To: design team
Subject: kick-off, emergency jack for a small car

A car maker wants a hand-cranked scissor jack to stow beside the spare wheel of its new small car. Drivers with no training will use it at the roadside to change a wheel. We will make 300,000 a year.

**Lifting**
- On a flat tyre the sill stands 130 mm above the ground. The jack's load grows from nothing there to 600 kg at 200 mm, and stays at 600 kg above that.
- Raised height: at least 320 mm.
- Hand force: 150 N at most on the car's crank, which has a 120 mm throw and a hook of 10 mm wire.
- No more than 110 turns from folded to full height.
- The load must stay up when the hand leaves the crank.
- It must hold 900 kg, standing still, from 200 mm upward without collapsing.
- It must stay safe at full height with a 3 degree lean, and with the sill rolled by 4 degrees.

**Fit**
- The sill has a flange along the car, 12 mm deep and up to 6 mm thick. The flange must not carry the load.
- Stowage space: 480 x 105 x 100 mm.
- Mass: 2.3 kg at most.

**Life**
- About 50 lifts in the life of the car, with years between them in a damp, salty wheel well. Grit will get on it.

**Cost**
- Works cost of 6 euros or less, packed.

We are a general maker of car hardware. We have machining, welding, presses, paint, cold forming, heat treatment and assembly lines in house. Our regular suppliers cover castings, mouldings, forgings, springs, bearings, fasteners, tube and plating.

---

**1. How hard the screw must pull**

With load W and arm angle a, a scissor jack needs a screw pull of W / tan a, so the worst case is low down. The pivots in the base stand 25.7 mm above the ground and the saddle's top is 34 mm above its own pivots. With 155 mm arms, a height of 200 mm means 26.9 degrees. The pull is 5,886 N / tan 26.9° = 11.6 kN.

A driver can put 150 N on the crank at any height. That is 18 Nm, which pulls a greased 12 x 2 mm thread with 17.9 kN if only thread friction counts. I size the load path for this, and check the 900 kg, which pulls 8,829 N / tan 26.9° = 17.4 kN, against collapse. The 17.9 kN equals 700 kg (6,870 N) at 21 degrees, or 171 mm, and I rate the jack so. Each arm then carries 6,870 / (2 sin 21°) = 9.6 kN.

**2. Arm length: 155 mm**

The arms swing from 5.5 to 64 degrees, which lifts the saddle from 89 to 338 mm. Folded to 5 degrees, the rivets would leave only 8.5 mm above and below the screw's axis, and the 17.5 mm stop rings could not slip through.
- 150 mm arms would reach only 329 mm, with little left for ground that gives.
- 168 mm arms would reach 362 mm, but bring the jack to 2.38 kg, 0.08 kg over the limit.
- 190 mm arms would just fit the stowage length, but raise the pull at 200 mm to 14.8 kN and add steel.

**3. A thread that holds, and a bearing behind it**

Tr12 x 2 has a lead angle of 3.3 degrees against a friction angle of about 7 degrees when greased, so the load cannot turn it back. Full travel takes 86 turns. A 1.5 mm pitch would take 115. A 3 mm pitch would need fewer, but has a thinner core and gives less pull for the same hand.

A plain washer under the screw's collar would cost least. At 11.6 kN, with friction of 0.12 on a 9.5 mm radius, it adds 13.2 Nm to the thread's 11.7 Nm, or 207 N at the hand. I buy a shrouded thrust ball bearing, 12 x 26 x 12 mm, rated 20 kN static. The shroud also helps to keep grit out.

The screw is 23MnB4 at 30 HRC. Its 9.5 mm core sees 252 MPa in tension and 313 MPa with torsion.

**4. The nut sits inside the far trunnion**

Threading the far trunnion itself saves three pieces. But the pull then enters near the middle of the pin and bends it with about 120 Nm. A 25 mm pin also has room for only 12 turns. Instead, two 4 mm links carry a 28 mm nut 50 mm inward. They load the trunnion close to the ears, 5.45 mm from the middle of the arm walls: 8.95 kN x 5.45 mm = 49 Nm. The screw is 49 mm shorter, so less of it sticks out under the car when raised. The links cost mass.

Both trunnions are C45, stepped from 25 mm under the head to 19 mm at the tail. They are left soft so that lugs can be staked up to hold them.

**5. Teeth that keep the saddle upright**

Two rivets in the base and two in the saddle leave the linkage free to sway. Toothed sectors on the arm ends make each pair turn equally. I cut them into the arm walls, which costs no extra gears. The teeth are stubs of module 5 on a 15 mm pitch radius. Those of one wall are half a pitch from the other's, so one pressing serves left and right.

A 3 degree lean at 700 kg gives 360 N sideways, and the linkage multiplies this about nine times at the lower teeth. A 3 mm plate welded inside each lower wall widens those teeth from 2 to 5 mm.

**6. Channels that nest**

Arms and base are 2 mm sheet: S355 for the base, and S700MC for the arms, because of their teeth. Sheet of 2.5 mm would add a quarter to their weight. The upper arm is 33.4 mm wide, and its ears fit inside the lower arm's with 0.3 mm a side. Past the end of its web, two walls of 21 x 2 mm take 114 MPa in compression and about 82 MPa in bending.

The lower arm is 54 mm wide at the base and 38 mm at the ears. The wide end lets the 42 mm saddle sink between the tooth plates when folded. A lip along each wall stiffens it against folding.

**7. Sill and ground**

The saddle is 4 mm S355 with a slot 10 mm wide and 15 mm deep. The 12 mm flange hangs free in it and the sill bears beside it. The top is crowned to an 80 mm radius, so a 4 degree roll moves the contact only 5.6 mm, well inside the rivets at 15 mm.

The base is 135 x 92 mm and stands on four pierced dimples, 106 x 60 mm apart. At full height a 3 degree lean moves the load line 18 mm, inside the 30 mm to the dimples.

**8. Both ends of travel**

Folded, the saddle's walls land on the base rivets. Raised, the nut meets a ring on the screw, so further cranking does not load the arms. A second ring pushes the near trunnion outward when the empty jack is wound down.

**Making 300,000 a year with the cost aim in view**
- Base: blank, draw, emboss, trim and pierce in a transfer die. This asks for one thickness and sloping emboss walls.
- Arms: progressive dies, with rounded corners and clear ends to the bends.
- Saddle: blank and form, trim the slot, and pierce the rivet holes in line.
- Links and tooth plates: flat, from compound dies.
- Rivets, C10C: cold headed.
- Trunnions: cold headed with their flat, then cross drilled. Steps only fall from the head.
- Screw: shank reduced, collar upset, thread and grooves rolled. A 6 mm S355 eye is welded to the collar before hardening.
- Nut, C10C: cold formed, then drilled and threaded on a lathe.
- Stop rings, C10C: cold formed sleeves.
- Finish: electrocoat on the pressings, phosphate on the screw and nut, grease on the thread.
- Bought: the thrust bearing.

**Assembly**
1. Weld the tooth plates to the lower arms and the eye to the screw. Peen the nut into its links.
2. Set the lower arms in the base, in mesh, and rivet them.
3. Mesh the upper arms, add the saddle and rivet it.
4. Join the halves at the near ears with the bearing trunnion, and stake it.
5. Pass the screw through bearing and trunnion, and slip on both rings.
6. Run the screw into the linked nut, push in the far trunnion and stake it.
7. Wind up, swage the rings into their grooves, grease and fold.

**Check against the brief**
- Stowage: met, 407 x 92 x 89 mm in a space of 480 x 105 x 100 mm. Folded, it also goes under the sill at 130 mm.
- Raised height: met, 338 mm against 320.
- Turns: met, 86 against 110.
- Crank and flange: met. The eye has a 12 mm hole for the 10 mm hook, and the slot of 10 x 15 mm takes the flange of 6 x 12 mm.
- Load stays up: met by calculation, 3.3 against 7 degrees.
- Hand force: met by calculation. 600 kg at 200 mm takes 97 N for the thread, and about 105 N with bearing and pivots, against 150 N. The full 700 kg at 171 mm takes about 163 N, which is over the limit, but the brief's 600 kg would take only 163 x 600 / 700 = 140 N even there.
- Mass: not assured, 2.29 kg by calculation against 2.3. With 168 mm arms it would be 2,385 g; arms 13 mm shorter, with the shorter screw, save about 13 x 7.5 g = 98 g. The links, trunnions and tooth plates leave little to spare: sheet 1% too thick would take the jack over the limit, and mill tolerance is several per cent. The jack must lose mass before release: 150 mm arms would save about 5 x 7.5 g = 38 g, and larger web holes could add to that.
- 900 kg: to be tested. It pulls 17.4 kN. I estimate that even in S355 the lower arm would fold only at about 33 kN, but the bearing is near its 20 kN rating.
- 3 degree lean: to be tested. The lower teeth see about 3.4 kN, at some heights nearly all of it on one wall, and in S355 I estimate first yield at 2.5 to 3.7 kN a wall. The jack wants level ground. Arms and tooth plates are therefore S700MC, which the 3 mm bends allow, and first yield starts at 2.5 x 700 / 355 = 4.9 kN. At 600 kg the lean takes 2.9 kN of that, and a sill rolled the same way at most 5,886 N x 5.6 / 30 = 1.1 kN more.
- 4 degree sill roll: to be tested. I estimate 1.4 kN on the upper teeth, where S355 would first yield at 1.0 to 1.5 kN a wall. S700MC lifts this to at least 1.0 x 700 / 355 = 2.0 kN.
- 50 lifts: to be tested. Thread pressure is 17.9 kN / (π x 11 x 1 x 12.5 turns) = 41 MPa, far above the 15 MPa usual for steady service. Even the brief's 11.6 kN gives 27 MPa. Wear over the 50 lifts has to be worked out, and the nut made longer or of another metal if it is too great.
- Damp, salt and grit: to be tested. The rivets, trunnions and stop rings are only blackened, which does little against salt; a protective coating must be chosen first.
- Cost: not costed, so the 6 euros isn't shown; pieces, bearing, assembly and packing must be priced before tooling. Pressed teeth, shared left and right arms and headed pins serve it; the dearer S700MC works against it.

Other trade-offs: at 120 mm height, 17.9 kN lifts only about 360 kg. Stress at the roots of the lower arm's lips is estimated at 400 MPa in a thin skin, which would yield in S355 but not in S700MC. Winding the jack shut with more than about 14 Nm bows the screw, which should spring back. This stays open, as 150 N on the crank gives 18 Nm: the bow must be calculated for that, and the screw made thicker if it would stay bent.

design.py (build123d, millimetres) builds the pieces and their assembly, and ends with product, the parts list, where each made piece names the folder of its shop programs. Its other words: bodies: what moves as one, the first standing still; joins: how the copies of a body hold; joints: a tree, each at 0 in the pose drawn; stops: copies that meet at the end of a range; loops: pins that close a linkage; couples: gears, screws, belts and cables; order: each copy with the way it comes from, and how far; show: about six seconds of the product at work; carries: the load of its use; yearly: how many are made in a year; spec: the ratings, loads, sizes and flows of such a product.

FILE: design.py
"""Scissor car jack for 700 kg, folded, standing on its base. The screw lies along x, its eye at +x."""
from math import acos, cos, degrees, radians, sin, tan

from build123d import *


# Linkage
ARM = 155  # rivet to trunnion
RIVET_X = 15  # half the rivet spacing, and the pitch radius of the teeth
FOLDED, RAISED = 5.5, 64  # arm angles; folded flatter, the stop rings could not pass between the rivets
RATING, RATED_FROM = 6870, 21  # newtons, from this arm angle (a height of 171) upward; lower down, the car's spring still bears part of the weight
SCREW_PULL = RATING / tan(radians(RATED_FROM))  # 17.9 kN, which is all that 150 N on a 120 mm crank can give at any height
T, BEND_R = 2, 3  # sheet of arms and base, inner bend radius
CORNER_R = 1  # of punched outlines
SIDE_PLAY = 0.3  # between walls that turn on each other
HOLE_PLAY = 0.3  # of pins in punched holes
PAINT = 0.02  # electrocoat

# Toothed sectors, stub teeth of module 5; the backlash outlasts the play of the rivets, which the load takes up
TOOTH_PITCH, PRESSURE_ANGLE, BACKLASH = 60, 30, 0.6
TIP_R, ROOT_R, TOOTH_R = 18, 11.2, 1.5
FIRST_GAP, GAPS = 90, 3  # degrees from the arm's length; the other wall has its gaps between these, and takes over where this one lets go
STAGGER = {-1: 0, 1: TOOTH_PITCH / 2}
PLATE_T = 3
GUSSET_ANGLE, GUSSET_X = 55, 28  # from the sector's rim down to the wall's edge

# Arms
WEB_DEPTH = 18  # pivot line to the outside of the web
WALL_FOOT = BEND_R + T - WEB_DEPTH  # where the flat of a wall begins
EAR_R, EAR_BLEND = 16.5, 8
LOWER_ROOT, LOWER_EAR = 27, 19  # half widths
LOWER_EDGE, LOWER_WEB = 11, (22, 128)
LIP, LIP_TOP, LIP_LEG, LIP_ROOT_R = (32, 135), 18, 2.2, 1.5
KINKS = (LOWER_WEB[0] - 3, LIP[1] + 3)  # the walls taper between these
TAPER = (LOWER_ROOT - LOWER_EAR) / (KINKS[1] - KINKS[0])
WEB_HOLE_D, WEB_HOLE_X, WEB_HOLE_PITCH = 16.5, 86, 33
TONGUE_X, TONGUE_ANGLE, TONGUE_LEG, TONGUE_HALF = 11, 25, 21, 18
FLARE_X, FLARE_ANGLE, FLARE_LEG, FLARE_HALF = 130, 35, 4, 13
FLARE_SCOOP, FLARE_SCOOP_R = 2, 35
UPPER_HALF = LOWER_EAR - T - SIDE_PLAY
UPPER_EDGE, UPPER_WEB = 8, (16, 128.5)
NOTCH_W, NOTCH_DEPTH = 5, 4.5

# Base
BASE_X, BASE_Y, WAIST_Y = 67.5, 46, LOWER_ROOT + SIDE_PLAY + T  # half sizes
WAIST_X, TOE_X, WAIST_R, TOE_R = 27, 61, 25, 12
BASE_R = 4  # inner radius at the foot of the walls
RAMP_X, RAMP_R = 57, 20  # the ends curl up
WALL_HIGH, WALL_LOW = 36, 10
EMBOSS_H, EMBOSS_SLOPE, EMBOSS_R = 5, 45, 2
RIB_X, RIB_Y, RIB_R = 35, 2.5, 12  # the emboss, at its top
TRIANGLE_X, TRIANGLE_Y, TRIANGLE_R = 53, 19, 2
TRIANGLE_HOLE_D, TRIANGLE_HOLE_X = 10, 45
WINDOW_X, WINDOW_W, WINDOW_R = (6.5, 33), 21.5, 4
DIMPLE_X, DIMPLE_Y, DIMPLE_D, DIMPLE_H, DIMPLE_HOLE_D = 53, 30, 11, 1.2, 4.5
RIVET_Z = 24.5

# Saddle
SADDLE_T, SADDLE_R, SADDLE_X = 4, 6, 28
SADDLE_Y = UPPER_HALF + SIDE_PLAY + SADDLE_T
SADDLE_TOP, SADDLE_CHEEK, SADDLE_FOOT, SADDLE_DIP = 34, 0, 20, 15  # the walls narrow from the cheek to the foot; the dip in degrees
CROWN_R = 80  # along the screw: a sill that rolls by 10 degrees still bears between the rivets
SLOT_W, SLOT_DEPTH, SLOT_R = 10, 15, 3  # takes the flange of the car's sill

# Shoulder rivets
RIVET_D, RIVET_TAIL_D = 10, 8
RIVET_HEAD_D, RIVET_SET_D, RIVET_HEAD_H, EDGE_R = 14, 11, 2.5, 0.5

# Trunnions: stepped pins. The flat seats the bearing at one end of the jack and keys the nut links at the other
PIN_D, PIN_HEAD_D, PIN_HEAD_H = 19, 28, 2
BARREL_D, LINK_PIN_D, PIN_FLAT = 25, 21, 7.5  # under the head, and in the links; the barrel's flat is 20 wide and backs the whole ball circle
EAR_PIN = {-1: BARREL_D, 1: PIN_D}  # in the walls of a lower arm; the upper arm lies the other way up
PIN_BORE, PASS_BORE, PASS_MOUTH = 12.5, 13, 19  # for the screw's journal; for its spare length, countersunk
PIN_GRIP, PIN_END, PIN_CHAMFER = LOWER_EAR + SIDE_PLAY, 24, 2.5
STAKE_W, STAKE_H, STAKE_L = 5, 1.2, 2  # lugs staked up in pairs

# Lead screw, ISO 2904 Tr12 x 2, right-hand
SCREW_D, PITCH, THREAD_ANGLE = 12, 2, 30
SCREW_LENGTH, POINT_D, POINT_L = 321, 7.5, 6  # the point runs up to the crests, and finds the bore of the far trunnion
SHANK_D, SCREW_CORE, GROOVE_W = 11.9, 9.5, 0.7  # crests and journal slip through the bearing; the groove at its root
JOURNAL, NECK_D, NECK = 46, 10.7, 2  # the neck is the blank that the thread is rolled on
THREAD_FROM, THREAD_TO = POINT_L / 2 - SCREW_LENGTH, -JOURNAL - NECK
COLLAR_D, COLLAR_H, COLLAR_R = 26, 4.5, 1.8

# Eye, resistance welded to the collar
EYE_T, EYE_END, EYE_TURN = 6, 31.5, 98
EYE_R, EYE_TAPER, EYE_D = 12.5, 10, 12  # for the 10 mm hook of the crank

# Stop rings: sleeves that slip over the thread; one end is swaged down into a groove of the screw
RING_D, RING_BORE, RING_SKIRT = 17.5, 12.4, 6
SEAT_D, SEAT_W, SEAT_LAND = 9.6, 5, 2.5  # the groove stops short of the core; in the thread, its metal is rolled up into a land on each side

# Shrouded thrust ball bearing, a slip fit on the screw
BEARING_D, BEARING_H, BEARING_R = 26, 12, 1.5
RACE_D, RACE_H, SHROUD_GAP = 23, 3, 0.3

# Nut links: the third layer of ears at the far trunnion. They carry the nut inward
LINK_T, LINK_EAR = 4, 17
LINK_REACH, LINK_END = 50, 20  # to the middle of the nut, and past it

# Nut: a block with a flat-sided tenon at each side, peened over the links
NUT_LENGTH, NUT_H, NUT_R = 28, 18, 4
TENON_D, PEEN_D, PEEN_T = 20, 23, 1
NUT_MINOR, NUT_MOUTH, CREST_GAP = 10, 13, 0.25
NUT_Y = UPPER_HALF - T - SIDE_PLAY - PEEN_T - LINK_T

# Places
BASE_PIVOT_Z = DIMPLE_H + RIVET_Z
SCREW_Z = BASE_PIVOT_Z + ARM * sin(radians(FOLDED))
SADDLE_Z = SCREW_Z + ARM * sin(radians(FOLDED))
SADDLE_SKIRT = SADDLE_Z - BASE_PIVOT_Z - RIVET_D / 2 - 2 * PAINT  # folded, the saddle stands on the base rivets
PIN_X = RIVET_X + ARM * cos(radians(FOLDED))
COLLAR_X = PIN_X + PIN_FLAT + BEARING_H
NUT_X = LINK_REACH - PIN_X
LINK_STEP, EAR_STEP = (LINK_PIN_D / 2, -NUT_Y - LINK_T), (PIN_D / 2, UPPER_HALF - T - SIDE_PLAY)  # where the trunnions step down
SWING = RAISED - FOLDED
NUT_TRAVEL = 2 * ARM * (cos(radians(FOLDED)) - cos(radians(RAISED)))
RING_X = (PIN_X - BARREL_D / 2 - SIDE_PLAY, NUT_X + NUT_LENGTH / 2 + NUT_TRAVEL)  # their faces: the first pushes the trunnion out to fold the unloaded jack, the second stops the nut at full height
SEATS = (RING_X[0] - RING_SKIRT - SEAT_W / 2 - COLLAR_X, RING_X[1] + RING_SKIRT + SEAT_W / 2 - COLLAR_X)  # their grooves, from the collar
CRANK_TURN = 360 * NUT_TRAVEL / PITCH  # 86 turns lift the saddle from 89 to 338

UP = (Align.CENTER, Align.CENTER, Align.MIN)
DOWN = (Align.CENTER, Align.CENTER, Align.MAX)


def polar(r, angle):
    return Vector(r, 0).rotate(Axis.Z, angle)


def lower_half_width(x):
    return LOWER_ROOT - TAPER * (min(max(x, KINKS[0]), KINKS[1]) - KINKS[0])


def flange(angle, leg=0, t=T, r=BEND_R):
    """Section of a flange that leaves a sheet (y from 0 to t) along +x and bends toward +y."""
    outer, inner = ([Vector(0, r + t) + polar(radius, a - 90) for a in (0, angle / 2, angle)] for radius in (r + t, r))
    tip = [p + polar(leg, angle) for p in (outer[2], inner[2])] if leg else []
    with BuildSketch() as section:
        with BuildLine():
            ThreePointArc(outer)
            Polyline(outer[2], *tip, inner[2])
            ThreePointArc(inner)
            Line(inner[0], outer[0])
        make_face()
    return section.sketch


def turned(*points):
    """Half section of a round piece: (r, z), or (r, z, radius) at a rounded corner."""
    with BuildSketch() as section:
        Polygon(*[p[:2] for p in points], align=None)
        for r, z, radius in (p for p in points if len(p) == 3):
            fillet(section.vertices().sort_by_distance((r, z, 0))[0], radius)
    return Plane.XZ * section.sketch


def tooth_gap():
    """One gap about +x: involute flanks and a round root."""
    base_r = RIVET_X * cos(radians(PRESSURE_ANGLE))
    involute = lambda r: degrees(tan(acos(base_r / r)) - acos(base_r / r))
    half = lambda r: TOOTH_PITCH / 4 + degrees(BACKLASH / 4 / RIVET_X) + involute(r) - involute(RIVET_X)
    flank = [polar(r, half(r)) for r in (base_r, (base_r + TIP_R) / 2, TIP_R)]
    with BuildSketch() as gap:
        with BuildLine():
            ThreePointArc(flank)
            Polyline(flank[-1], polar(2 * TIP_R, half(TIP_R)), (2 * TIP_R, 0))
            mirror(about=Plane.XZ)
            ThreePointArc(flank[0], (ROOT_R, 0), (flank[0].X, -flank[0].Y))
        make_face()
    return gap.sketch


def wall_profile(side, edge, pin_d):
    """An arm's wall from the side, its rivet at the origin: toothed sector, gusset, shank and ear."""
    gap, gaps = tooth_gap(), GAPS - (side > 0)
    with BuildSketch() as wall:
        Circle(TIP_R)
        with Locations((0, WALL_FOOT)):
            Rectangle(2 * TIP_R, TIP_R, align=(Align.CENTER, Align.MAX), mode=Mode.SUBTRACT)
        Polygon((0, WALL_FOOT), (ARM, WALL_FOOT), (ARM, edge), (GUSSET_X, edge), polar(TIP_R, GUSSET_ANGLE), align=None)
        with PolarLocations(0, gaps, FIRST_GAP + STAGGER[side], gaps * TOOTH_PITCH):
            add(gap, mode=Mode.SUBTRACT)
        fillet([v for v in wall.vertices() if v.X < ARM and Vector(v).length > RIVET_X], TOOTH_R)
        with Locations((ARM, 0)):
            Circle(EAR_R)
        fillet([v for v in wall.vertices() if ARM - EAR_R < v.X < ARM], EAR_BLEND)
        Circle((RIVET_D + HOLE_PLAY) / 2, mode=Mode.SUBTRACT)
        with Locations((ARM, 0)):
            Circle((pin_d + HOLE_PLAY) / 2, mode=Mode.SUBTRACT)
    return wall.sketch


def plate_profile():
    gap = tooth_gap()
    with BuildSketch() as plate:
        Circle(TIP_R)
        with PolarLocations(0, GAPS, FIRST_GAP, GAPS * TOOTH_PITCH):
            add(gap, mode=Mode.SUBTRACT)
        fillet([v for v in plate.vertices() if v.X < RIVET_X < Vector(v).length], TOOTH_R)
        Circle((RIVET_D + HOLE_PLAY) / 2, mode=Mode.SUBTRACT)
    return plate.sketch


def make_tooth_plate():
    profile = plate_profile()
    with BuildPart() as plate:
        with BuildSketch():
            add(profile)
        extrude(amount=PLATE_T / 2, both=True)
    return plate.part


def lower_profile(side):
    """A lower arm's wall from the side, up to the bend of its lip."""
    profile = wall_profile(side, LOWER_EDGE, EAR_PIN[side])
    with BuildSketch() as wall:
        add(profile)
        with Locations((LIP[0], 0)):
            Rectangle(LIP[1] - LIP[0], LIP_TOP - BEND_R - T, align=Align.MIN)
        fillet([wall.vertices().sort_by_distance((x, LOWER_EDGE, 0))[0] for x in LIP], LIP_ROOT_R)
    return wall.sketch


def lower_wall(side):
    """One wall of a lower arm at +y, with the bend at its foot and its lip."""
    (x0, x1), corner, along = LOWER_WEB, BEND_R + T, Vector(1, -TAPER, 0)
    plan = [(x, lower_half_width(x)) for x in (-2 * TIP_R, *KINKS, ARM + 2 * EAR_R)]
    profile, foot, lip = lower_profile(side), flange(90), flange(90, LIP_LEG)
    with BuildPart() as wall:
        with BuildSketch():
            Polygon(*[(x, y - T) for x, y in plan], *plan[::-1], align=None)
        extrude(amount=2 * WEB_DEPTH, both=True)
        with BuildSketch(Plane.XZ):
            add(profile)
        extrude(amount=-2 * LOWER_ROOT, mode=Mode.INTERSECT)
        with BuildSketch(Plane((x0, lower_half_width(x0) - corner, -WEB_DEPTH), (0, 1, 0), (1, 0, 0))):
            add(foot)
        extrude(amount=(x1 - x0) * along.length, dir=along)
        with BuildSketch(Plane((LIP[0], lower_half_width(LIP[0]) - T, LIP_TOP - corner), (0, 0, 1), (-1, 0, 0))):
            add(lip)
        extrude(amount=(LIP[1] - LIP[0]) * along.length, dir=along)
        fillet([e for e in wall.edges().filter_by(Axis.Z) if e.center().Y > lower_half_width(e.center().X) + BEND_R], CORNER_R)
    return wall.part


def lower_web():
    """The flat of a lower arm's web, from the tongue's bend to the flare's."""
    half = [(TONGUE_X, TONGUE_HALF), *[(x, lower_half_width(x) - BEND_R - T) for x in LOWER_WEB], (FLARE_X, FLARE_HALF)]
    with BuildSketch() as web:
        Polygon(*[(x, -y) for x, y in half], *half[::-1], align=None)
        with Locations((WEB_HOLE_X, 0)), GridLocations(WEB_HOLE_PITCH, 0, 3, 1):
            Circle(WEB_HOLE_D / 2, mode=Mode.SUBTRACT)
    return web.sketch


def web_end(leg, half, scoop=0):
    """The flat of a tongue or flare, along +x from its bend."""
    with BuildSketch() as end:
        Rectangle(leg, 2 * half, align=(Align.MIN, Align.CENTER))
        fillet(end.vertices().group_by(Axis.X)[-1], CORNER_R)
        if scoop:
            with Locations((leg - scoop + FLARE_SCOOP_R, 0)):
                Circle(FLARE_SCOOP_R, mode=Mode.SUBTRACT)
    return end.sketch


def bent_end(angle, leg, half, scoop=0):
    """A tongue or flare that leaves a sheet (z from 0 to T) along +x and bends up."""
    bend, flat = flange(angle), web_end(leg, half, scoop)
    root = Vector(0, BEND_R + T) + polar(BEND_R + T, angle - 90)
    with BuildPart() as end:
        with BuildSketch(Plane.XZ):
            add(bend)
        extrude(amount=half, both=True)
        with BuildSketch(Location((root.X, 0, root.Y), (0, -angle, 0))):
            add(flat)
        extrude(amount=T)
    return end.part


def make_lower_arm():
    web, walls = lower_web(), [lower_wall(1), mirror(lower_wall(-1), Plane.XZ)]
    tongue = bent_end(TONGUE_ANGLE, TONGUE_LEG, TONGUE_HALF)
    flare = bent_end(FLARE_ANGLE, FLARE_LEG, FLARE_HALF, FLARE_SCOOP)
    with BuildPart() as arm:
        with BuildSketch(Plane.XY.offset(-WEB_DEPTH)):
            add(web)
        extrude(amount=T)
        add(walls)
        add(Location((TONGUE_X, 0, -WEB_DEPTH), (0, 0, 180)) * tongue)
        add(Location((FLARE_X, 0, T - WEB_DEPTH), (180, 0, 0)) * flare)
    return arm.part


def upper_web():
    """The flat of an upper arm's web, with the notch in its outer end."""
    x0, x1 = UPPER_WEB
    with BuildSketch() as web:
        with Locations((x0, 0)):
            Rectangle(x1 - x0, 2 * (UPPER_HALF - T - BEND_R), align=(Align.MIN, Align.CENTER))
        with Locations((x1, 0)):
            RectangleRounded(2 * NOTCH_DEPTH, NOTCH_W, CORNER_R, mode=Mode.SUBTRACT)
    return web.sketch


def make_upper_arm():
    web, foot = upper_web(), flange(90)
    profiles = {side: wall_profile(side, UPPER_EDGE, EAR_PIN[-side]) for side in (1, -1)}
    with BuildPart() as arm:
        with BuildSketch(Plane.YZ.offset(UPPER_WEB[0])):
            with Locations((UPPER_HALF - T - BEND_R, -WEB_DEPTH)):
                add(foot)
            mirror(about=Plane.YZ)
        extrude(amount=UPPER_WEB[1] - UPPER_WEB[0])
        with BuildSketch(Plane.XY.offset(-WEB_DEPTH)):
            add(web)
        extrude(amount=T)
        for side, profile in profiles.items():
            with BuildSketch(Plane.XZ.offset(-side * (UPPER_HALF - T / 2))):
                add(profile)
            extrude(amount=T / 2, both=True)
    return arm.part


def bow_tie(*quarter):
    """Corners of an outline that is symmetric both ways, from those at +x, +y."""
    half = [(-x, y) for x, y in quarter[::-1]] + list(quarter)
    return [(x, -y) for x, y in half] + half[::-1]


def base_tray(inset):
    """The room between the base's walls and above its floor, inset from their outer faces."""
    top, past = WALL_HIGH + 5, BASE_X + 1 + inset
    with BuildPart() as tray:
        with BuildSketch() as plan:
            Polygon(*bow_tie((WAIST_X, WAIST_Y), (TOE_X, BASE_Y), (past + inset / 4, BASE_Y)), align=None)
            for x, radius in ((WAIST_X, WAIST_R), (TOE_X, TOE_R)):
                fillet([v for v in plan.vertices() if abs(abs(v.X) - x) < 0.1], radius)
            if inset:
                offset(amount=-inset)
        extrude(amount=top)
        with BuildSketch(Plane.XZ):
            with Locations((0, inset)):
                RectangleRounded(2 * (RAMP_X + RAMP_R - inset), 2 * top, RAMP_R - inset, align=(Align.CENTER, Align.MIN))
        extrude(amount=BASE_Y, both=True, mode=Mode.INTERSECT)
        fillet([e for e in tray.edges() if e.center().Z < WALL_LOW and e.bounding_box().size.X > 0.01], BASE_R + T - inset)
    return tray.part


def base_emboss(lift):
    """The room under the dog-bone emboss (lift 0) or under its upper face (lift T), on a slab."""
    with BuildPart() as emboss:
        with BuildSketch(Plane.XY.offset(lift)) as plan:
            Polygon(*bow_tie((RIB_X, RIB_Y), (TRIANGLE_X, TRIANGLE_Y)), align=None)
            for x, radius in ((RIB_X, RIB_R), (TRIANGLE_X, TRIANGLE_R)):
                fillet([v for v in plan.vertices() if abs(abs(v.X) - x) < 0.1], radius)
            offset(amount=EMBOSS_H / tan(radians(EMBOSS_SLOPE)) + lift * tan(radians(EMBOSS_SLOPE / 2)))
        extrude(amount=EMBOSS_H, taper=90 - EMBOSS_SLOPE)
        fillet(emboss.edges().group_by(Axis.Z)[-1], EMBOSS_R + lift)
        with Locations((0, 0, lift)):
            Box(3 * BASE_X, 3 * BASE_Y, T, align=DOWN)
        fillet(emboss.faces().sort_by(SortBy.AREA)[-2].inner_wires()[0].edges(), EMBOSS_R + T - lift)
    return emboss.part


def base_form(lift):
    """All that lies above the base's underside (lift 0) or above its inner face (lift T)."""
    tray, emboss = base_tray(lift), base_emboss(lift)
    mouth = DIMPLE_D / 2 - lift * tan(radians(EMBOSS_SLOPE / 2))
    with BuildPart() as form:
        add(tray)
        add(emboss, mode=Mode.SUBTRACT)
        with Locations((0, 0, lift)), GridLocations(2 * DIMPLE_X, 2 * DIMPLE_Y, 2, 2):
            Cone(mouth - DIMPLE_H / tan(radians(EMBOSS_SLOPE)), mouth, DIMPLE_H, align=DOWN)
    return form.part


def rivet_holes(z, half):
    """Holes for two shoulder rivets: the shanks pass the wall at -y, the tails the one at +y."""
    with BuildPart() as holes:
        for way, d in ((1, RIVET_D), (-1, RIVET_TAIL_D)):
            with BuildSketch(Plane.XZ):
                with Locations((-RIVET_X, z), (RIVET_X, z)):
                    Circle((d + HOLE_PLAY) / 2)
            extrude(amount=way * half)
    return holes.part


def make_base():
    outside, inside, holes = base_form(0), base_form(T), rivet_holes(RIVET_Z, BASE_Y)
    with BuildPart() as base:
        add(outside)
        add(inside, mode=Mode.SUBTRACT)
        with BuildSketch(Plane.XZ) as side:
            half = [(BASE_X, -T), (BASE_X, WALL_LOW), (WAIST_X, WALL_HIGH)]
            Polygon(*half, *[(-x, z) for x, z in half[::-1]], align=None)
            fillet(side.vertices().group_by(Axis.Y)[-1], TOE_R)
        extrude(amount=BASE_Y + 1, both=True, mode=Mode.INTERSECT)
        with BuildSketch(Plane.XY.offset(-T)):
            with GridLocations(sum(WINDOW_X), 0, 2, 1):
                RectangleRounded(WINDOW_X[1] - WINDOW_X[0], WINDOW_W, WINDOW_R)
            with GridLocations(2 * TRIANGLE_HOLE_X, 0, 2, 1):
                Circle(TRIANGLE_HOLE_D / 2)
            with GridLocations(2 * DIMPLE_X, 2 * DIMPLE_Y, 2, 2):
                Circle(DIMPLE_HOLE_D / 2)
        extrude(amount=EMBOSS_H + 3 * T, mode=Mode.SUBTRACT)
        add(holes, mode=Mode.SUBTRACT)
    return base.part


def saddle_room(inset):
    """The room inside the saddle's U, inset from its outer face. The top is crowned along the screw and dips across it, so that the sill bears beside the slot and over the walls."""
    corner = Vector(SADDLE_Y - SADDLE_R - SADDLE_T, SADDLE_TOP - SADDLE_R - SADDLE_T)
    radius, foot = SADDLE_R + SADDLE_T - inset, SADDLE_TOP - CROWN_R
    shoulder = [corner + polar(radius, a) for a in (0, 45, 90 + SADDLE_DIP)]
    with BuildPart() as room:
        with BuildSketch(Plane.YZ):
            with BuildLine():
                Polyline((0, foot), (SADDLE_Y - inset, foot), shoulder[0])
                ThreePointArc(shoulder)
                mirror(about=Plane.YZ)
                TangentArc(shoulder[2], (-shoulder[2].X, shoulder[2].Y), tangent=polar(1, 180 + SADDLE_DIP))
            make_face()
        revolve(axis=Axis((0, 0, foot), (0, 1, 0)))
        with Locations((0, 0, foot)):
            Box(2 * SADDLE_X + 20, 4 * SADDLE_Y, 2 * CROWN_R, align=UP, mode=Mode.INTERSECT)
    return room.part

def make_saddle():
    outside, inside, holes = saddle_room(0), saddle_room(SADDLE_T), rivet_holes(0, SADDLE_Y)
    with BuildPart() as saddle:
        add(outside)
        add(inside, mode=Mode.SUBTRACT)
        with BuildSketch(Plane.XZ) as side:
            half = [(SADDLE_FOOT, -SADDLE_SKIRT), (SADDLE_X, SADDLE_CHEEK), (SADDLE_X, SADDLE_TOP + 1)]
            Polygon(*half, *[(-x, z) for x, z in half[::-1]], align=None)
            fillet([v for v in side.vertices() if v.Y < SADDLE_TOP], SADDLE_R)
            with Locations((0, SADDLE_TOP)):
                RectangleRounded(SLOT_W, 2 * SLOT_DEPTH, SLOT_R, mode=Mode.SUBTRACT)
        extrude(amount=SADDLE_Y + 1, both=True, mode=Mode.INTERSECT)
        add(holes, mode=Mode.SUBTRACT)
    return saddle.part

def rivet_section(half, t, spread=True):
    """Shoulder rivet through two walls t thick, half to each side. Shoulder and spread tail grip one wall; the head stands just clear of the other."""
    top, under, tail = half + RIVET_HEAD_H, -half - SIDE_PLAY, RIVET_TAIL_D / 2
    length = half + RIVET_HEAD_H * (RIVET_SET_D / RIVET_TAIL_D) ** 2
    end = [(tail, half), (RIVET_SET_D / 2, half), (RIVET_SET_D / 2, top, EDGE_R), (0, top)] if spread else [(tail, length, EDGE_R), (0, length)]
    return turned((0, under - RIVET_HEAD_H), (RIVET_HEAD_D / 2, under - RIVET_HEAD_H, 2 * EDGE_R), (RIVET_HEAD_D / 2, under), (RIVET_D / 2, under, EDGE_R),
                  (RIVET_D / 2, half - t), (tail, half - t, 0.2), *end)


def revolved(section):
    with BuildPart() as piece:
        revolve(section.face(), Axis.Z)
    return piece.part


def make_base_rivet():
    return revolved(rivet_section(WAIST_Y, T))


def make_saddle_rivet():
    return revolved(rivet_section(SADDLE_Y, SADDLE_T))


def trunnion_section(*steps):
    """Head, barrel, the steps down (radius and z), and the tail."""
    r, top = PIN_D / 2, PIN_GRIP + PIN_HEAD_H
    shank = [(BARREL_D / 2, -PIN_GRIP, EDGE_R)]
    for radius, z in steps:
        shank += [(shank[-1][0], z, EDGE_R), (radius, z, 0.2)]
    return turned((0, -top), (PIN_HEAD_D / 2, -top, EDGE_R), (PIN_HEAD_D / 2, -PIN_GRIP), *shank, (r, PIN_END - PIN_CHAMFER), (r - PIN_CHAMFER, PIN_END), (0, PIN_END))


def headed_trunnion(*steps):
    pin = revolved(trunnion_section(*steps))
    with BuildPart() as headed:
        add(pin)
        with Locations((PIN_FLAT, 0, -PIN_GRIP)):
            Box(BARREL_D, BARREL_D, 2 * PIN_END, align=(Align.MIN, Align.CENTER, Align.MIN), mode=Mode.SUBTRACT)
    return headed.part


def bearing_pin():
    """The barrel fills the room between the ears."""
    headed = headed_trunnion(EAR_STEP)
    with BuildPart() as pin:
        add(headed)
        Cylinder(PIN_BORE / 2, 2 * BARREL_D, rotation=(0, 90, 0), mode=Mode.SUBTRACT)
    return pin.part


def link_pin():
    """The barrel ends at the first link."""
    headed = headed_trunnion(LINK_STEP, EAR_STEP)
    with BuildPart() as pin:
        add(headed)
        with Locations(Location((-LINK_PIN_D / 2, 0, 0), (0, -90, 0))):
            CounterSinkHole(PASS_BORE / 2, PASS_MOUTH / 2, counter_sink_angle=90)
    return pin.part


def staked(blank, *places):
    """A pair of lugs at each place (radius and z), and behind them the dents that their metal comes from."""
    slope = [(-STAKE_H, STAKE_L), (STAKE_H, STAKE_L / 2)]
    dent, lug = [*slope, (STAKE_H, 3 * STAKE_L)], [*slope, (STAKE_H, 0), (-STAKE_H, 0)]
    with BuildPart() as trunnion:
        add(blank)
        for corners, mode in ((dent, Mode.SUBTRACT), (lug, Mode.ADD)):
            with BuildSketch(Plane.YZ):
                with Locations(*places):
                    Polygon(*corners, align=None)
                mirror(about=Plane.YZ)
            extrude(amount=STAKE_W / 2, both=True, mode=mode)
    return trunnion.part


def make_bearing_trunnion():
    return staked(bearing_pin(), (PIN_D / 2, PIN_GRIP))


def make_link_trunnion():
    """One link is gripped between the barrel and a pair of lugs, which keeps the bore in line with the nut."""
    return staked(link_pin(), (LINK_PIN_D / 2, -NUT_Y), (PIN_D / 2, PIN_GRIP))


def threaded_length():
    """The thread of the screw, from its tip at z = 0 up; it runs out on the point."""
    root, over, length = SCREW_CORE / 2, SHANK_D / 2 + 0.2, SCREW_LENGTH + THREAD_TO
    mouth = GROOVE_W / 2 + (over - root) * tan(radians(THREAD_ANGLE / 2))
    pointed = revolved(turned((0, 0), (POINT_D / 2, 0), (SHANK_D / 2, POINT_L), (SHANK_D / 2, length), (0, length)))
    with BuildPart() as groove:
        with BuildLine():
            Helix(PITCH, PITCH, root)
        with BuildSketch(Plane.XZ):
            Polygon((root, -GROOVE_W / 2), (over, -mouth), (over, mouth), (root, GROOVE_W / 2), align=None)
        sweep(is_frenet=True)
    with BuildPart() as rod:
        add(pointed)
        with Locations(*[(0, 0, k * PITCH) for k in range(length // PITCH + 1)]):
            add(groove.part, mode=Mode.SUBTRACT)
    return rod.part


def screw_head_section():
    """Neck, journal and collar; the collar bears at z = 0."""
    return turned((0, THREAD_TO), (NECK_D / 2, THREAD_TO), (SHANK_D / 2, -JOURNAL), (SHANK_D / 2, 0, EDGE_R), (COLLAR_D / 2, 0, EDGE_R), (COLLAR_D / 2, COLLAR_H, COLLAR_R), (0, COLLAR_H))


def make_lead_screw():
    head, rod = revolved(screw_head_section()), threaded_length()
    with BuildPart() as screw:
        add(head)
        add(Pos(0, 0, -SCREW_LENGTH) * rod)
        with Locations((0, 0, SEATS[1])):
            Cylinder(SHANK_D / 2, SEAT_W + 2 * SEAT_LAND)
        with BuildSketch(*[Plane.XY.offset(z) for z in SEATS]):
            Circle(SCREW_D)
            Circle(SEAT_D / 2, mode=Mode.SUBTRACT)
        extrude(amount=SEAT_W / 2, both=True, mode=Mode.SUBTRACT)
    return screw.part


def eye_profile():
    """The eye about its hole, its foot at -x."""
    foot, side = EYE_R + COLLAR_H - EYE_END, polar(EYE_R, 90 + EYE_TAPER)
    half = side.Y + (foot - side.X) * tan(radians(EYE_TAPER))
    with BuildSketch() as eye:
        Polygon((foot, -half), (side.X, -side.Y), (side.X, side.Y), (foot, half), align=None)
        Circle(EYE_R)
        Circle(EYE_D / 2, mode=Mode.SUBTRACT)
    return eye.sketch


def make_eye():
    profile = eye_profile()
    with BuildPart() as eye:
        with BuildSketch():
            add(profile)
        extrude(amount=EYE_T / 2, both=True)
    return eye.part


def make_stop_ring():
    """As swaged: the skirt keeps its size, and the neck fills the groove with the same section of metal."""
    bore, r, core, end = RING_BORE / 2, RING_D / 2, SEAT_D / 2, RING_SKIRT + SEAT_W
    neck = (r**2 - bore**2 + core**2) ** 0.5
    return revolved(turned((bore, 0), (r, 0), (r, RING_SKIRT), (neck, RING_SKIRT + 1), (neck, end), (core, end), (core, RING_SKIRT), (bore, RING_SKIRT)))


def make_bearing_shroud():
    """The fixed part of the bearing: shroud, fixed race and balls."""
    r, bore, top, floor = BEARING_D / 2, PIN_BORE / 2, BEARING_H - SHROUD_GAP, BEARING_H - RACE_H
    return revolved(turned((bore, 0), (r, 0, BEARING_R), (r, top, EDGE_R), (RACE_D / 2 + 0.1, top), (RACE_D / 2 + 0.1, floor), (bore, floor)))


def make_bearing_race():
    floor = BEARING_H - RACE_H
    return revolved(turned((SCREW_D / 2, floor), (RACE_D / 2, floor), (RACE_D / 2, BEARING_H), (SCREW_D / 2, BEARING_H, 2 * EDGE_R)))


def link_profile():
    """A link about its D-shaped hole for the trunnion. The nut's hole has two flats, so neither can swivel."""
    with BuildSketch() as holes:
        Circle((LINK_PIN_D + HOLE_PLAY) / 2)
        split(bisect_by=Plane.YZ.offset(-PIN_FLAT - HOLE_PLAY / 2), keep=Keep.TOP)
        with Locations((LINK_REACH, 0)):
            Circle((TENON_D + HOLE_PLAY) / 2)
        with Locations((LINK_REACH, 0)), GridLocations(0, NUT_H + HOLE_PLAY + TENON_D, 1, 2):
            Rectangle(TENON_D, TENON_D, mode=Mode.SUBTRACT)
        fillet([v for v in holes.vertices() if abs(v.Y) > 1], CORNER_R)
    with BuildSketch() as link:
        with Locations((-LINK_EAR, 0)):
            SlotOverall(LINK_EAR + LINK_REACH + LINK_END, 2 * LINK_EAR, align=(Align.MIN, Align.CENTER))
        add(holes.sketch, mode=Mode.SUBTRACT)
    return link.sketch


def make_nut_link():
    profile = link_profile()
    with BuildPart() as link:
        with BuildSketch():
            add(profile)
        extrude(amount=LINK_T)
    return link.part


def nut_section(peened):
    """The body between the links, and a tenon through each, peened or as formed. The heads are bevelled, so that the upper arm folds over them."""
    r, grip = TENON_D / 2, NUT_Y + LINK_T
    end = [(r, grip), (PEEN_D / 2, grip), (PEEN_D / 2 - PEEN_T, grip + PEEN_T)] if peened else [(r, grip + PEEN_T * PEEN_D / TENON_D)]
    half = [((NUT_LENGTH + NUT_R) / 2, NUT_Y), (r, NUT_Y), *end, (0, end[-1][1])]
    return turned(*[(x, -z, *radius) for x, z, *radius in half[::-1]], *half)


def make_nut(peened=True, threaded=True):
    pin = revolved(nut_section(peened))
    with BuildPart() as nut:
        add(pin)
        with BuildSketch():
            RectangleRounded(NUT_LENGTH, NUT_H, NUT_R)
        extrude(amount=UPPER_HALF, both=True, mode=Mode.INTERSECT)
        if threaded:
            with Locations(*[Location((way * NUT_LENGTH / 2, 0, 0), (0, way * 90, 0)) for way in (1, -1)]):
                CounterSinkHole(SCREW_D / 2, NUT_MOUTH / 2, counter_sink_angle=90)
    return nut.part


if __name__ == "__main__":
    lower_arm, upper_arm, tooth_plate = make_lower_arm(), make_upper_arm(), make_tooth_plate()
    base_rivet, saddle_rivet, nut_link, stop_ring = make_base_rivet(), make_saddle_rivet(), make_nut_link(), make_stop_ring()
    sides, across = (Rot(0, 0, 0), Rot(0, 0, 180)), Rot(-90, 0, 0)
    lower_arms = [side * Pos(RIVET_X, 0, BASE_PIVOT_Z) * Rot(0, -FOLDED, 0) for side in sides]
    on_walls = [Pos(0, wall * (LOWER_ROOT - T - PLATE_T / 2), 0) * Rot(90, 0, 0) * Rot(0, 0, turn) for wall, turn in STAGGER.items()]
    on_screw = lambda x, way=1: Pos(x, 0, SCREW_Z) * Rot(0, 90 * way, 0)
    on_collar = on_screw(COLLAR_X) * Rot(0, 0, EYE_TURN)
    assembly = Compound(children=[
        Pos(0, 0, DIMPLE_H) * make_base(),  # Base-1
        *[arm * lower_arm for arm in lower_arms],  # Lower arm
        *[arm * wall * tooth_plate for arm in lower_arms for wall in on_walls],  # Tooth plate
        *[side * Pos(RIVET_X, 0, SADDLE_Z) * Rot(0, FOLDED, 0) * Rot(180, 0, 0) * upper_arm for side in sides],  # Upper arm
        Pos(0, 0, SADDLE_Z) * make_saddle(),  # Saddle-1
        *[Pos(x, 0, BASE_PIVOT_Z) * across * base_rivet for x in (RIVET_X, -RIVET_X)],  # Base rivet
        *[Pos(x, 0, SADDLE_Z) * across * saddle_rivet for x in (RIVET_X, -RIVET_X)],  # Saddle rivet
        Pos(PIN_X, 0, SCREW_Z) * across * make_bearing_trunnion(),  # Bearing trunnion-1
        sides[1] * Pos(PIN_X, 0, SCREW_Z) * across * make_link_trunnion(),  # Link trunnion-1
        *[Pos(-PIN_X, y, SCREW_Z) * across * nut_link for y in (NUT_Y, -NUT_Y - LINK_T)],  # Nut link
        Pos(NUT_X, 0, SCREW_Z) * across * make_nut(),  # Nut-1
        on_collar * make_lead_screw(),  # Lead screw-1
        on_collar * Pos(0, 0, EYE_END - EYE_R) * Rot(0, -90, 0) * make_eye(),  # Eye-1
        *[on_screw(x, way) * stop_ring for x, way in zip(RING_X, (-1, 1))],  # Stop ring
        on_screw(PIN_X + PIN_FLAT) * make_bearing_shroud(),  # Bearing shroud-1
        on_screw(PIN_X + PIN_FLAT) * make_bearing_race(),  # Bearing race-1
    ])


def made(name, material, finish="black paint", **more):
    return {name: {"folder": name.lower().replace(" ", "_"), "material": material, "finish": finish, **more}}


def bearing(name, finish, grams):
    return {name: {"bought": "shrouded thrust ball bearing 12 x 26 x 12, full complement, 20 kN static", "material": "bearing steel 100Cr6", "finish": finish, "grams": grams}}


def hinge(name, on, moves, x, z, way, **more):
    return {"name": name, "type": "hinge", "on": on, "moves": moves, "at": [x, 0, z], "axis": [0, way, 0], **more}


def put(*copies, way, travel, **more):
    return {"put": list(copies), "from": way, "travel": travel, **more}


X, Y, Z, LEFT, FRONT = [1, 0, 0], [0, 1, 0], [0, 0, 1], [-1, 0, 0], [0, -1, 0]
product = {
    "name": "Scissor car jack",
    "yearly": 300000,
    "pieces": {
        **made("Base", "structural steel S355"),
        **made("Lower arm", "high-strength steel S700MC"),
        **made("Tooth plate", "high-strength steel S700MC"),
        **made("Upper arm", "high-strength steel S700MC"),
        **made("Saddle", "structural steel S355"),
        **made("Nut link", "structural steel S355"),
        **made("Base rivet", "cold-heading steel C10C", "blackened steel", set=True),
        **made("Saddle rivet", "cold-heading steel C10C", "blackened steel", set=True),
        **made("Bearing trunnion", "steel C45", "blackened steel", set=True),
        **made("Link trunnion", "steel C45", "blackened steel", set=True),
        **made("Eye", "structural steel S355", "blackened steel"),
        **made("Lead screw", "bolt steel 23MnB4", "blackened steel",
               threads=[{"male": True, "d": SCREW_D, "pitch": PITCH, "from": [0, 0, THREAD_FROM], "to": [0, 0, THREAD_TO]}]),
        **made("Nut", "cold-heading steel C10C", "blackened steel", set=True,
               threads=[{"male": False, "d": SCREW_D, "pitch": PITCH, "from": [-NUT_LENGTH / 2, 0, 0], "to": [NUT_LENGTH / 2, 0, 0]}]),
        **made("Stop ring", "cold-heading steel C10C", "blackened steel", set=True),
        # Races and balls are 100Cr6; the shroud round them is zinc-plated mild steel
        **bearing("Bearing shroud", "zinc steel", 20),
        **bearing("Bearing race", "ground steel", 7),
    },
    "bodies": {
        "base": ["Base-1", "Base rivet-1", "Base rivet-2"],
        "right lower arm": ["Lower arm-1", "Tooth plate-1", "Tooth plate-2"],
        "left lower arm": ["Lower arm-2", "Tooth plate-3", "Tooth plate-4"],
        "right upper arm": ["Upper arm-1"],
        "left upper arm": ["Upper arm-2"],
        "saddle": ["Saddle-1", "Saddle rivet-1", "Saddle rivet-2"],
        "trunnion": ["Bearing trunnion-1", "Bearing shroud-1"],
        "screw": ["Lead screw-1", "Eye-1", "Stop ring-1", "Stop ring-2", "Bearing race-1"],  # the collar takes the race round by friction
        "nut": ["Nut-1", "Nut link-1", "Nut link-2", "Link trunnion-1"],
    },
    "joins": [  # the lugs on the tails of the trunnions only keep them in; the ears turn freely
        *[[f"Tooth plate-{n}", f"Lower arm-{(n + 1) // 2}", "weld"] for n in (1, 2, 3, 4)],  # two spot welds each, on pins through the rivet hole and a tooth gap
        ["Eye-1", "Lead screw-1", "weld"],  # resistance butt weld; it carries the crank's torque, and none of the car's weight
        ["Link trunnion-1", "Nut link-1", "stake"],
        *[[f"{name} rivet-{n}", f"{name}-1", "stake"] for name in ("Base", "Saddle") for n in (1, 2)],
        *[["Nut-1", f"Nut link-{n}", "stake"] for n in (1, 2)],
        *[[f"Stop ring-{n}", "Lead screw-1", "crimp"] for n in (1, 2)],
    ],
    "joints": [  # those without a range follow the lift through the loops and the teeth
        hinge("lift", "base", "right lower arm", RIVET_X, BASE_PIVOT_Z, -1, range=[0, SWING]),
        hinge("left lift", "base", "left lower arm", -RIVET_X, BASE_PIVOT_Z, 1),
        hinge("knee", "right lower arm", "right upper arm", PIN_X, SCREW_Z, 1),
        hinge("saddle pivot", "right upper arm", "saddle", RIVET_X, SADDLE_Z, -1),
        hinge("left saddle pivot", "saddle", "left upper arm", -RIVET_X, SADDLE_Z, -1),
        hinge("swivel", "right lower arm", "trunnion", PIN_X, SCREW_Z, 1),
        # The thread holds the load: its lead angle is 3.3 degrees, its friction angle 7 when greased
        {"name": "crank", "type": "hinge", "on": "trunnion", "moves": "screw", "at": [PIN_X, 0, SCREW_Z], "axis": LEFT, "range": [0, CRANK_TURN]},
        {"name": "draw", "type": "slide", "on": "trunnion", "moves": "nut", "at": [NUT_X, 0, SCREW_Z], "axis": X},
    ],
    "loops": [
        {"between": ["nut", "left upper arm"], "at": [-PIN_X, 0, SCREW_Z], "axis": Y},
        {"between": ["nut", "left lower arm"], "at": [-PIN_X, 0, SCREW_Z], "axis": Y},
    ],
    "couples": [
        {"follows": "draw", "drive": "crank", "ratio": PITCH / 360, "between": ["Nut-1", "Lead screw-1"]},
        {"follows": "left lift", "drive": "lift", "ratio": 1, "between": ["Lower arm-2", "Lower arm-1"]},
        {"follows": "left saddle pivot", "drive": "saddle pivot", "ratio": 1, "between": ["Upper arm-2", "Upper arm-1"]},
    ],
    "stops": [
        {"joint": "lift", "at": 0, "between": ["Saddle-1", "Base rivet-1"]},  # it lands on both rivets
        {"joint": "draw", "at": NUT_TRAVEL, "between": ["Nut-1", "Stop ring-2"]},
    ],
    "order": [
        {"put": ["Base-1"]},
        *[{"group": f"lower arm {n}", "steps": [{"put": [f"Lower arm-{n}"]}, put(f"Tooth plate-{2 * n - 1}", f"Tooth plate-{2 * n}", way=Z, travel=40)]} for n in (1, 2)],
        put("@lower arm 1", way=Z, travel=50),
        {"put": ["@lower arm 2"], "path": [[-20, 0, 0], [0, 0, 50]]},  # down into the base, then along it into mesh
        put("Base rivet-1", "Base rivet-2", way=FRONT, travel=70),
        {"group": "top", "steps": [
            {"put": ["Upper arm-1"]},
            put("Upper arm-2", way=LEFT, travel=20),
            put("Saddle-1", way=Z, travel=50),
            put("Saddle rivet-1", "Saddle rivet-2", way=FRONT, travel=50)]},
        put("@top", way=Z, travel=60),
        put("Bearing trunnion-1", way=FRONT, travel=50),
        put("Bearing shroud-1", "Bearing race-1", way=X, travel=20),
        {"group": "screw", "steps": [{"put": ["Lead screw-1"]}, put("Eye-1", way=X, travel=10)]},
        put("@screw", way=X, travel=SCREW_LENGTH + 5),
        # The rings are only slipped on here. They are swaged last, with the jack wound up, when both necks stand free of arms and ears
        put("Stop ring-1", way=LEFT, travel=2 * PIN_X + 10),
        put("Stop ring-2", way=LEFT, travel=2 * PIN_X),
        {"group": "linked nut", "steps": [{"put": ["Nut-1"]}, put("Nut link-1", way=Y, travel=10), put("Nut link-2", way=FRONT, travel=10)]},
        put("@linked nut", way=LEFT, travel=90),  # straight up to the point of the screw, which is then turned into the nut
        put("Link trunnion-1", way=Y, travel=50),
    ],
    "show": [{"move": {"crank": CRANK_TURN}, "seconds": 3.5, "steady": True}, {"move": {"crank": 0}, "seconds": 2.5, "steady": True}],
    "carries": [{"on": ["Saddle-1"], "newtons": RATING}],
    "spec": {
        "size": [407, 92, 89], "grams": 2290, "use": "vehicle, outdoor",
        "work": [{"drive": "crank", "by": "arm", "out": "lift", "travel": SWING}],
        "loads": [
            {"joint": "crank", "newton_metres": 18},  # 150 N on the 120 mm crank of the car's tool kit, which is no piece of the jack
            {"joint": "draw", "newtons": round(SCREW_PULL)},  # the rated load at its lowest height, on nut, links, trunnions, bearing and screw
        ],
    },
}
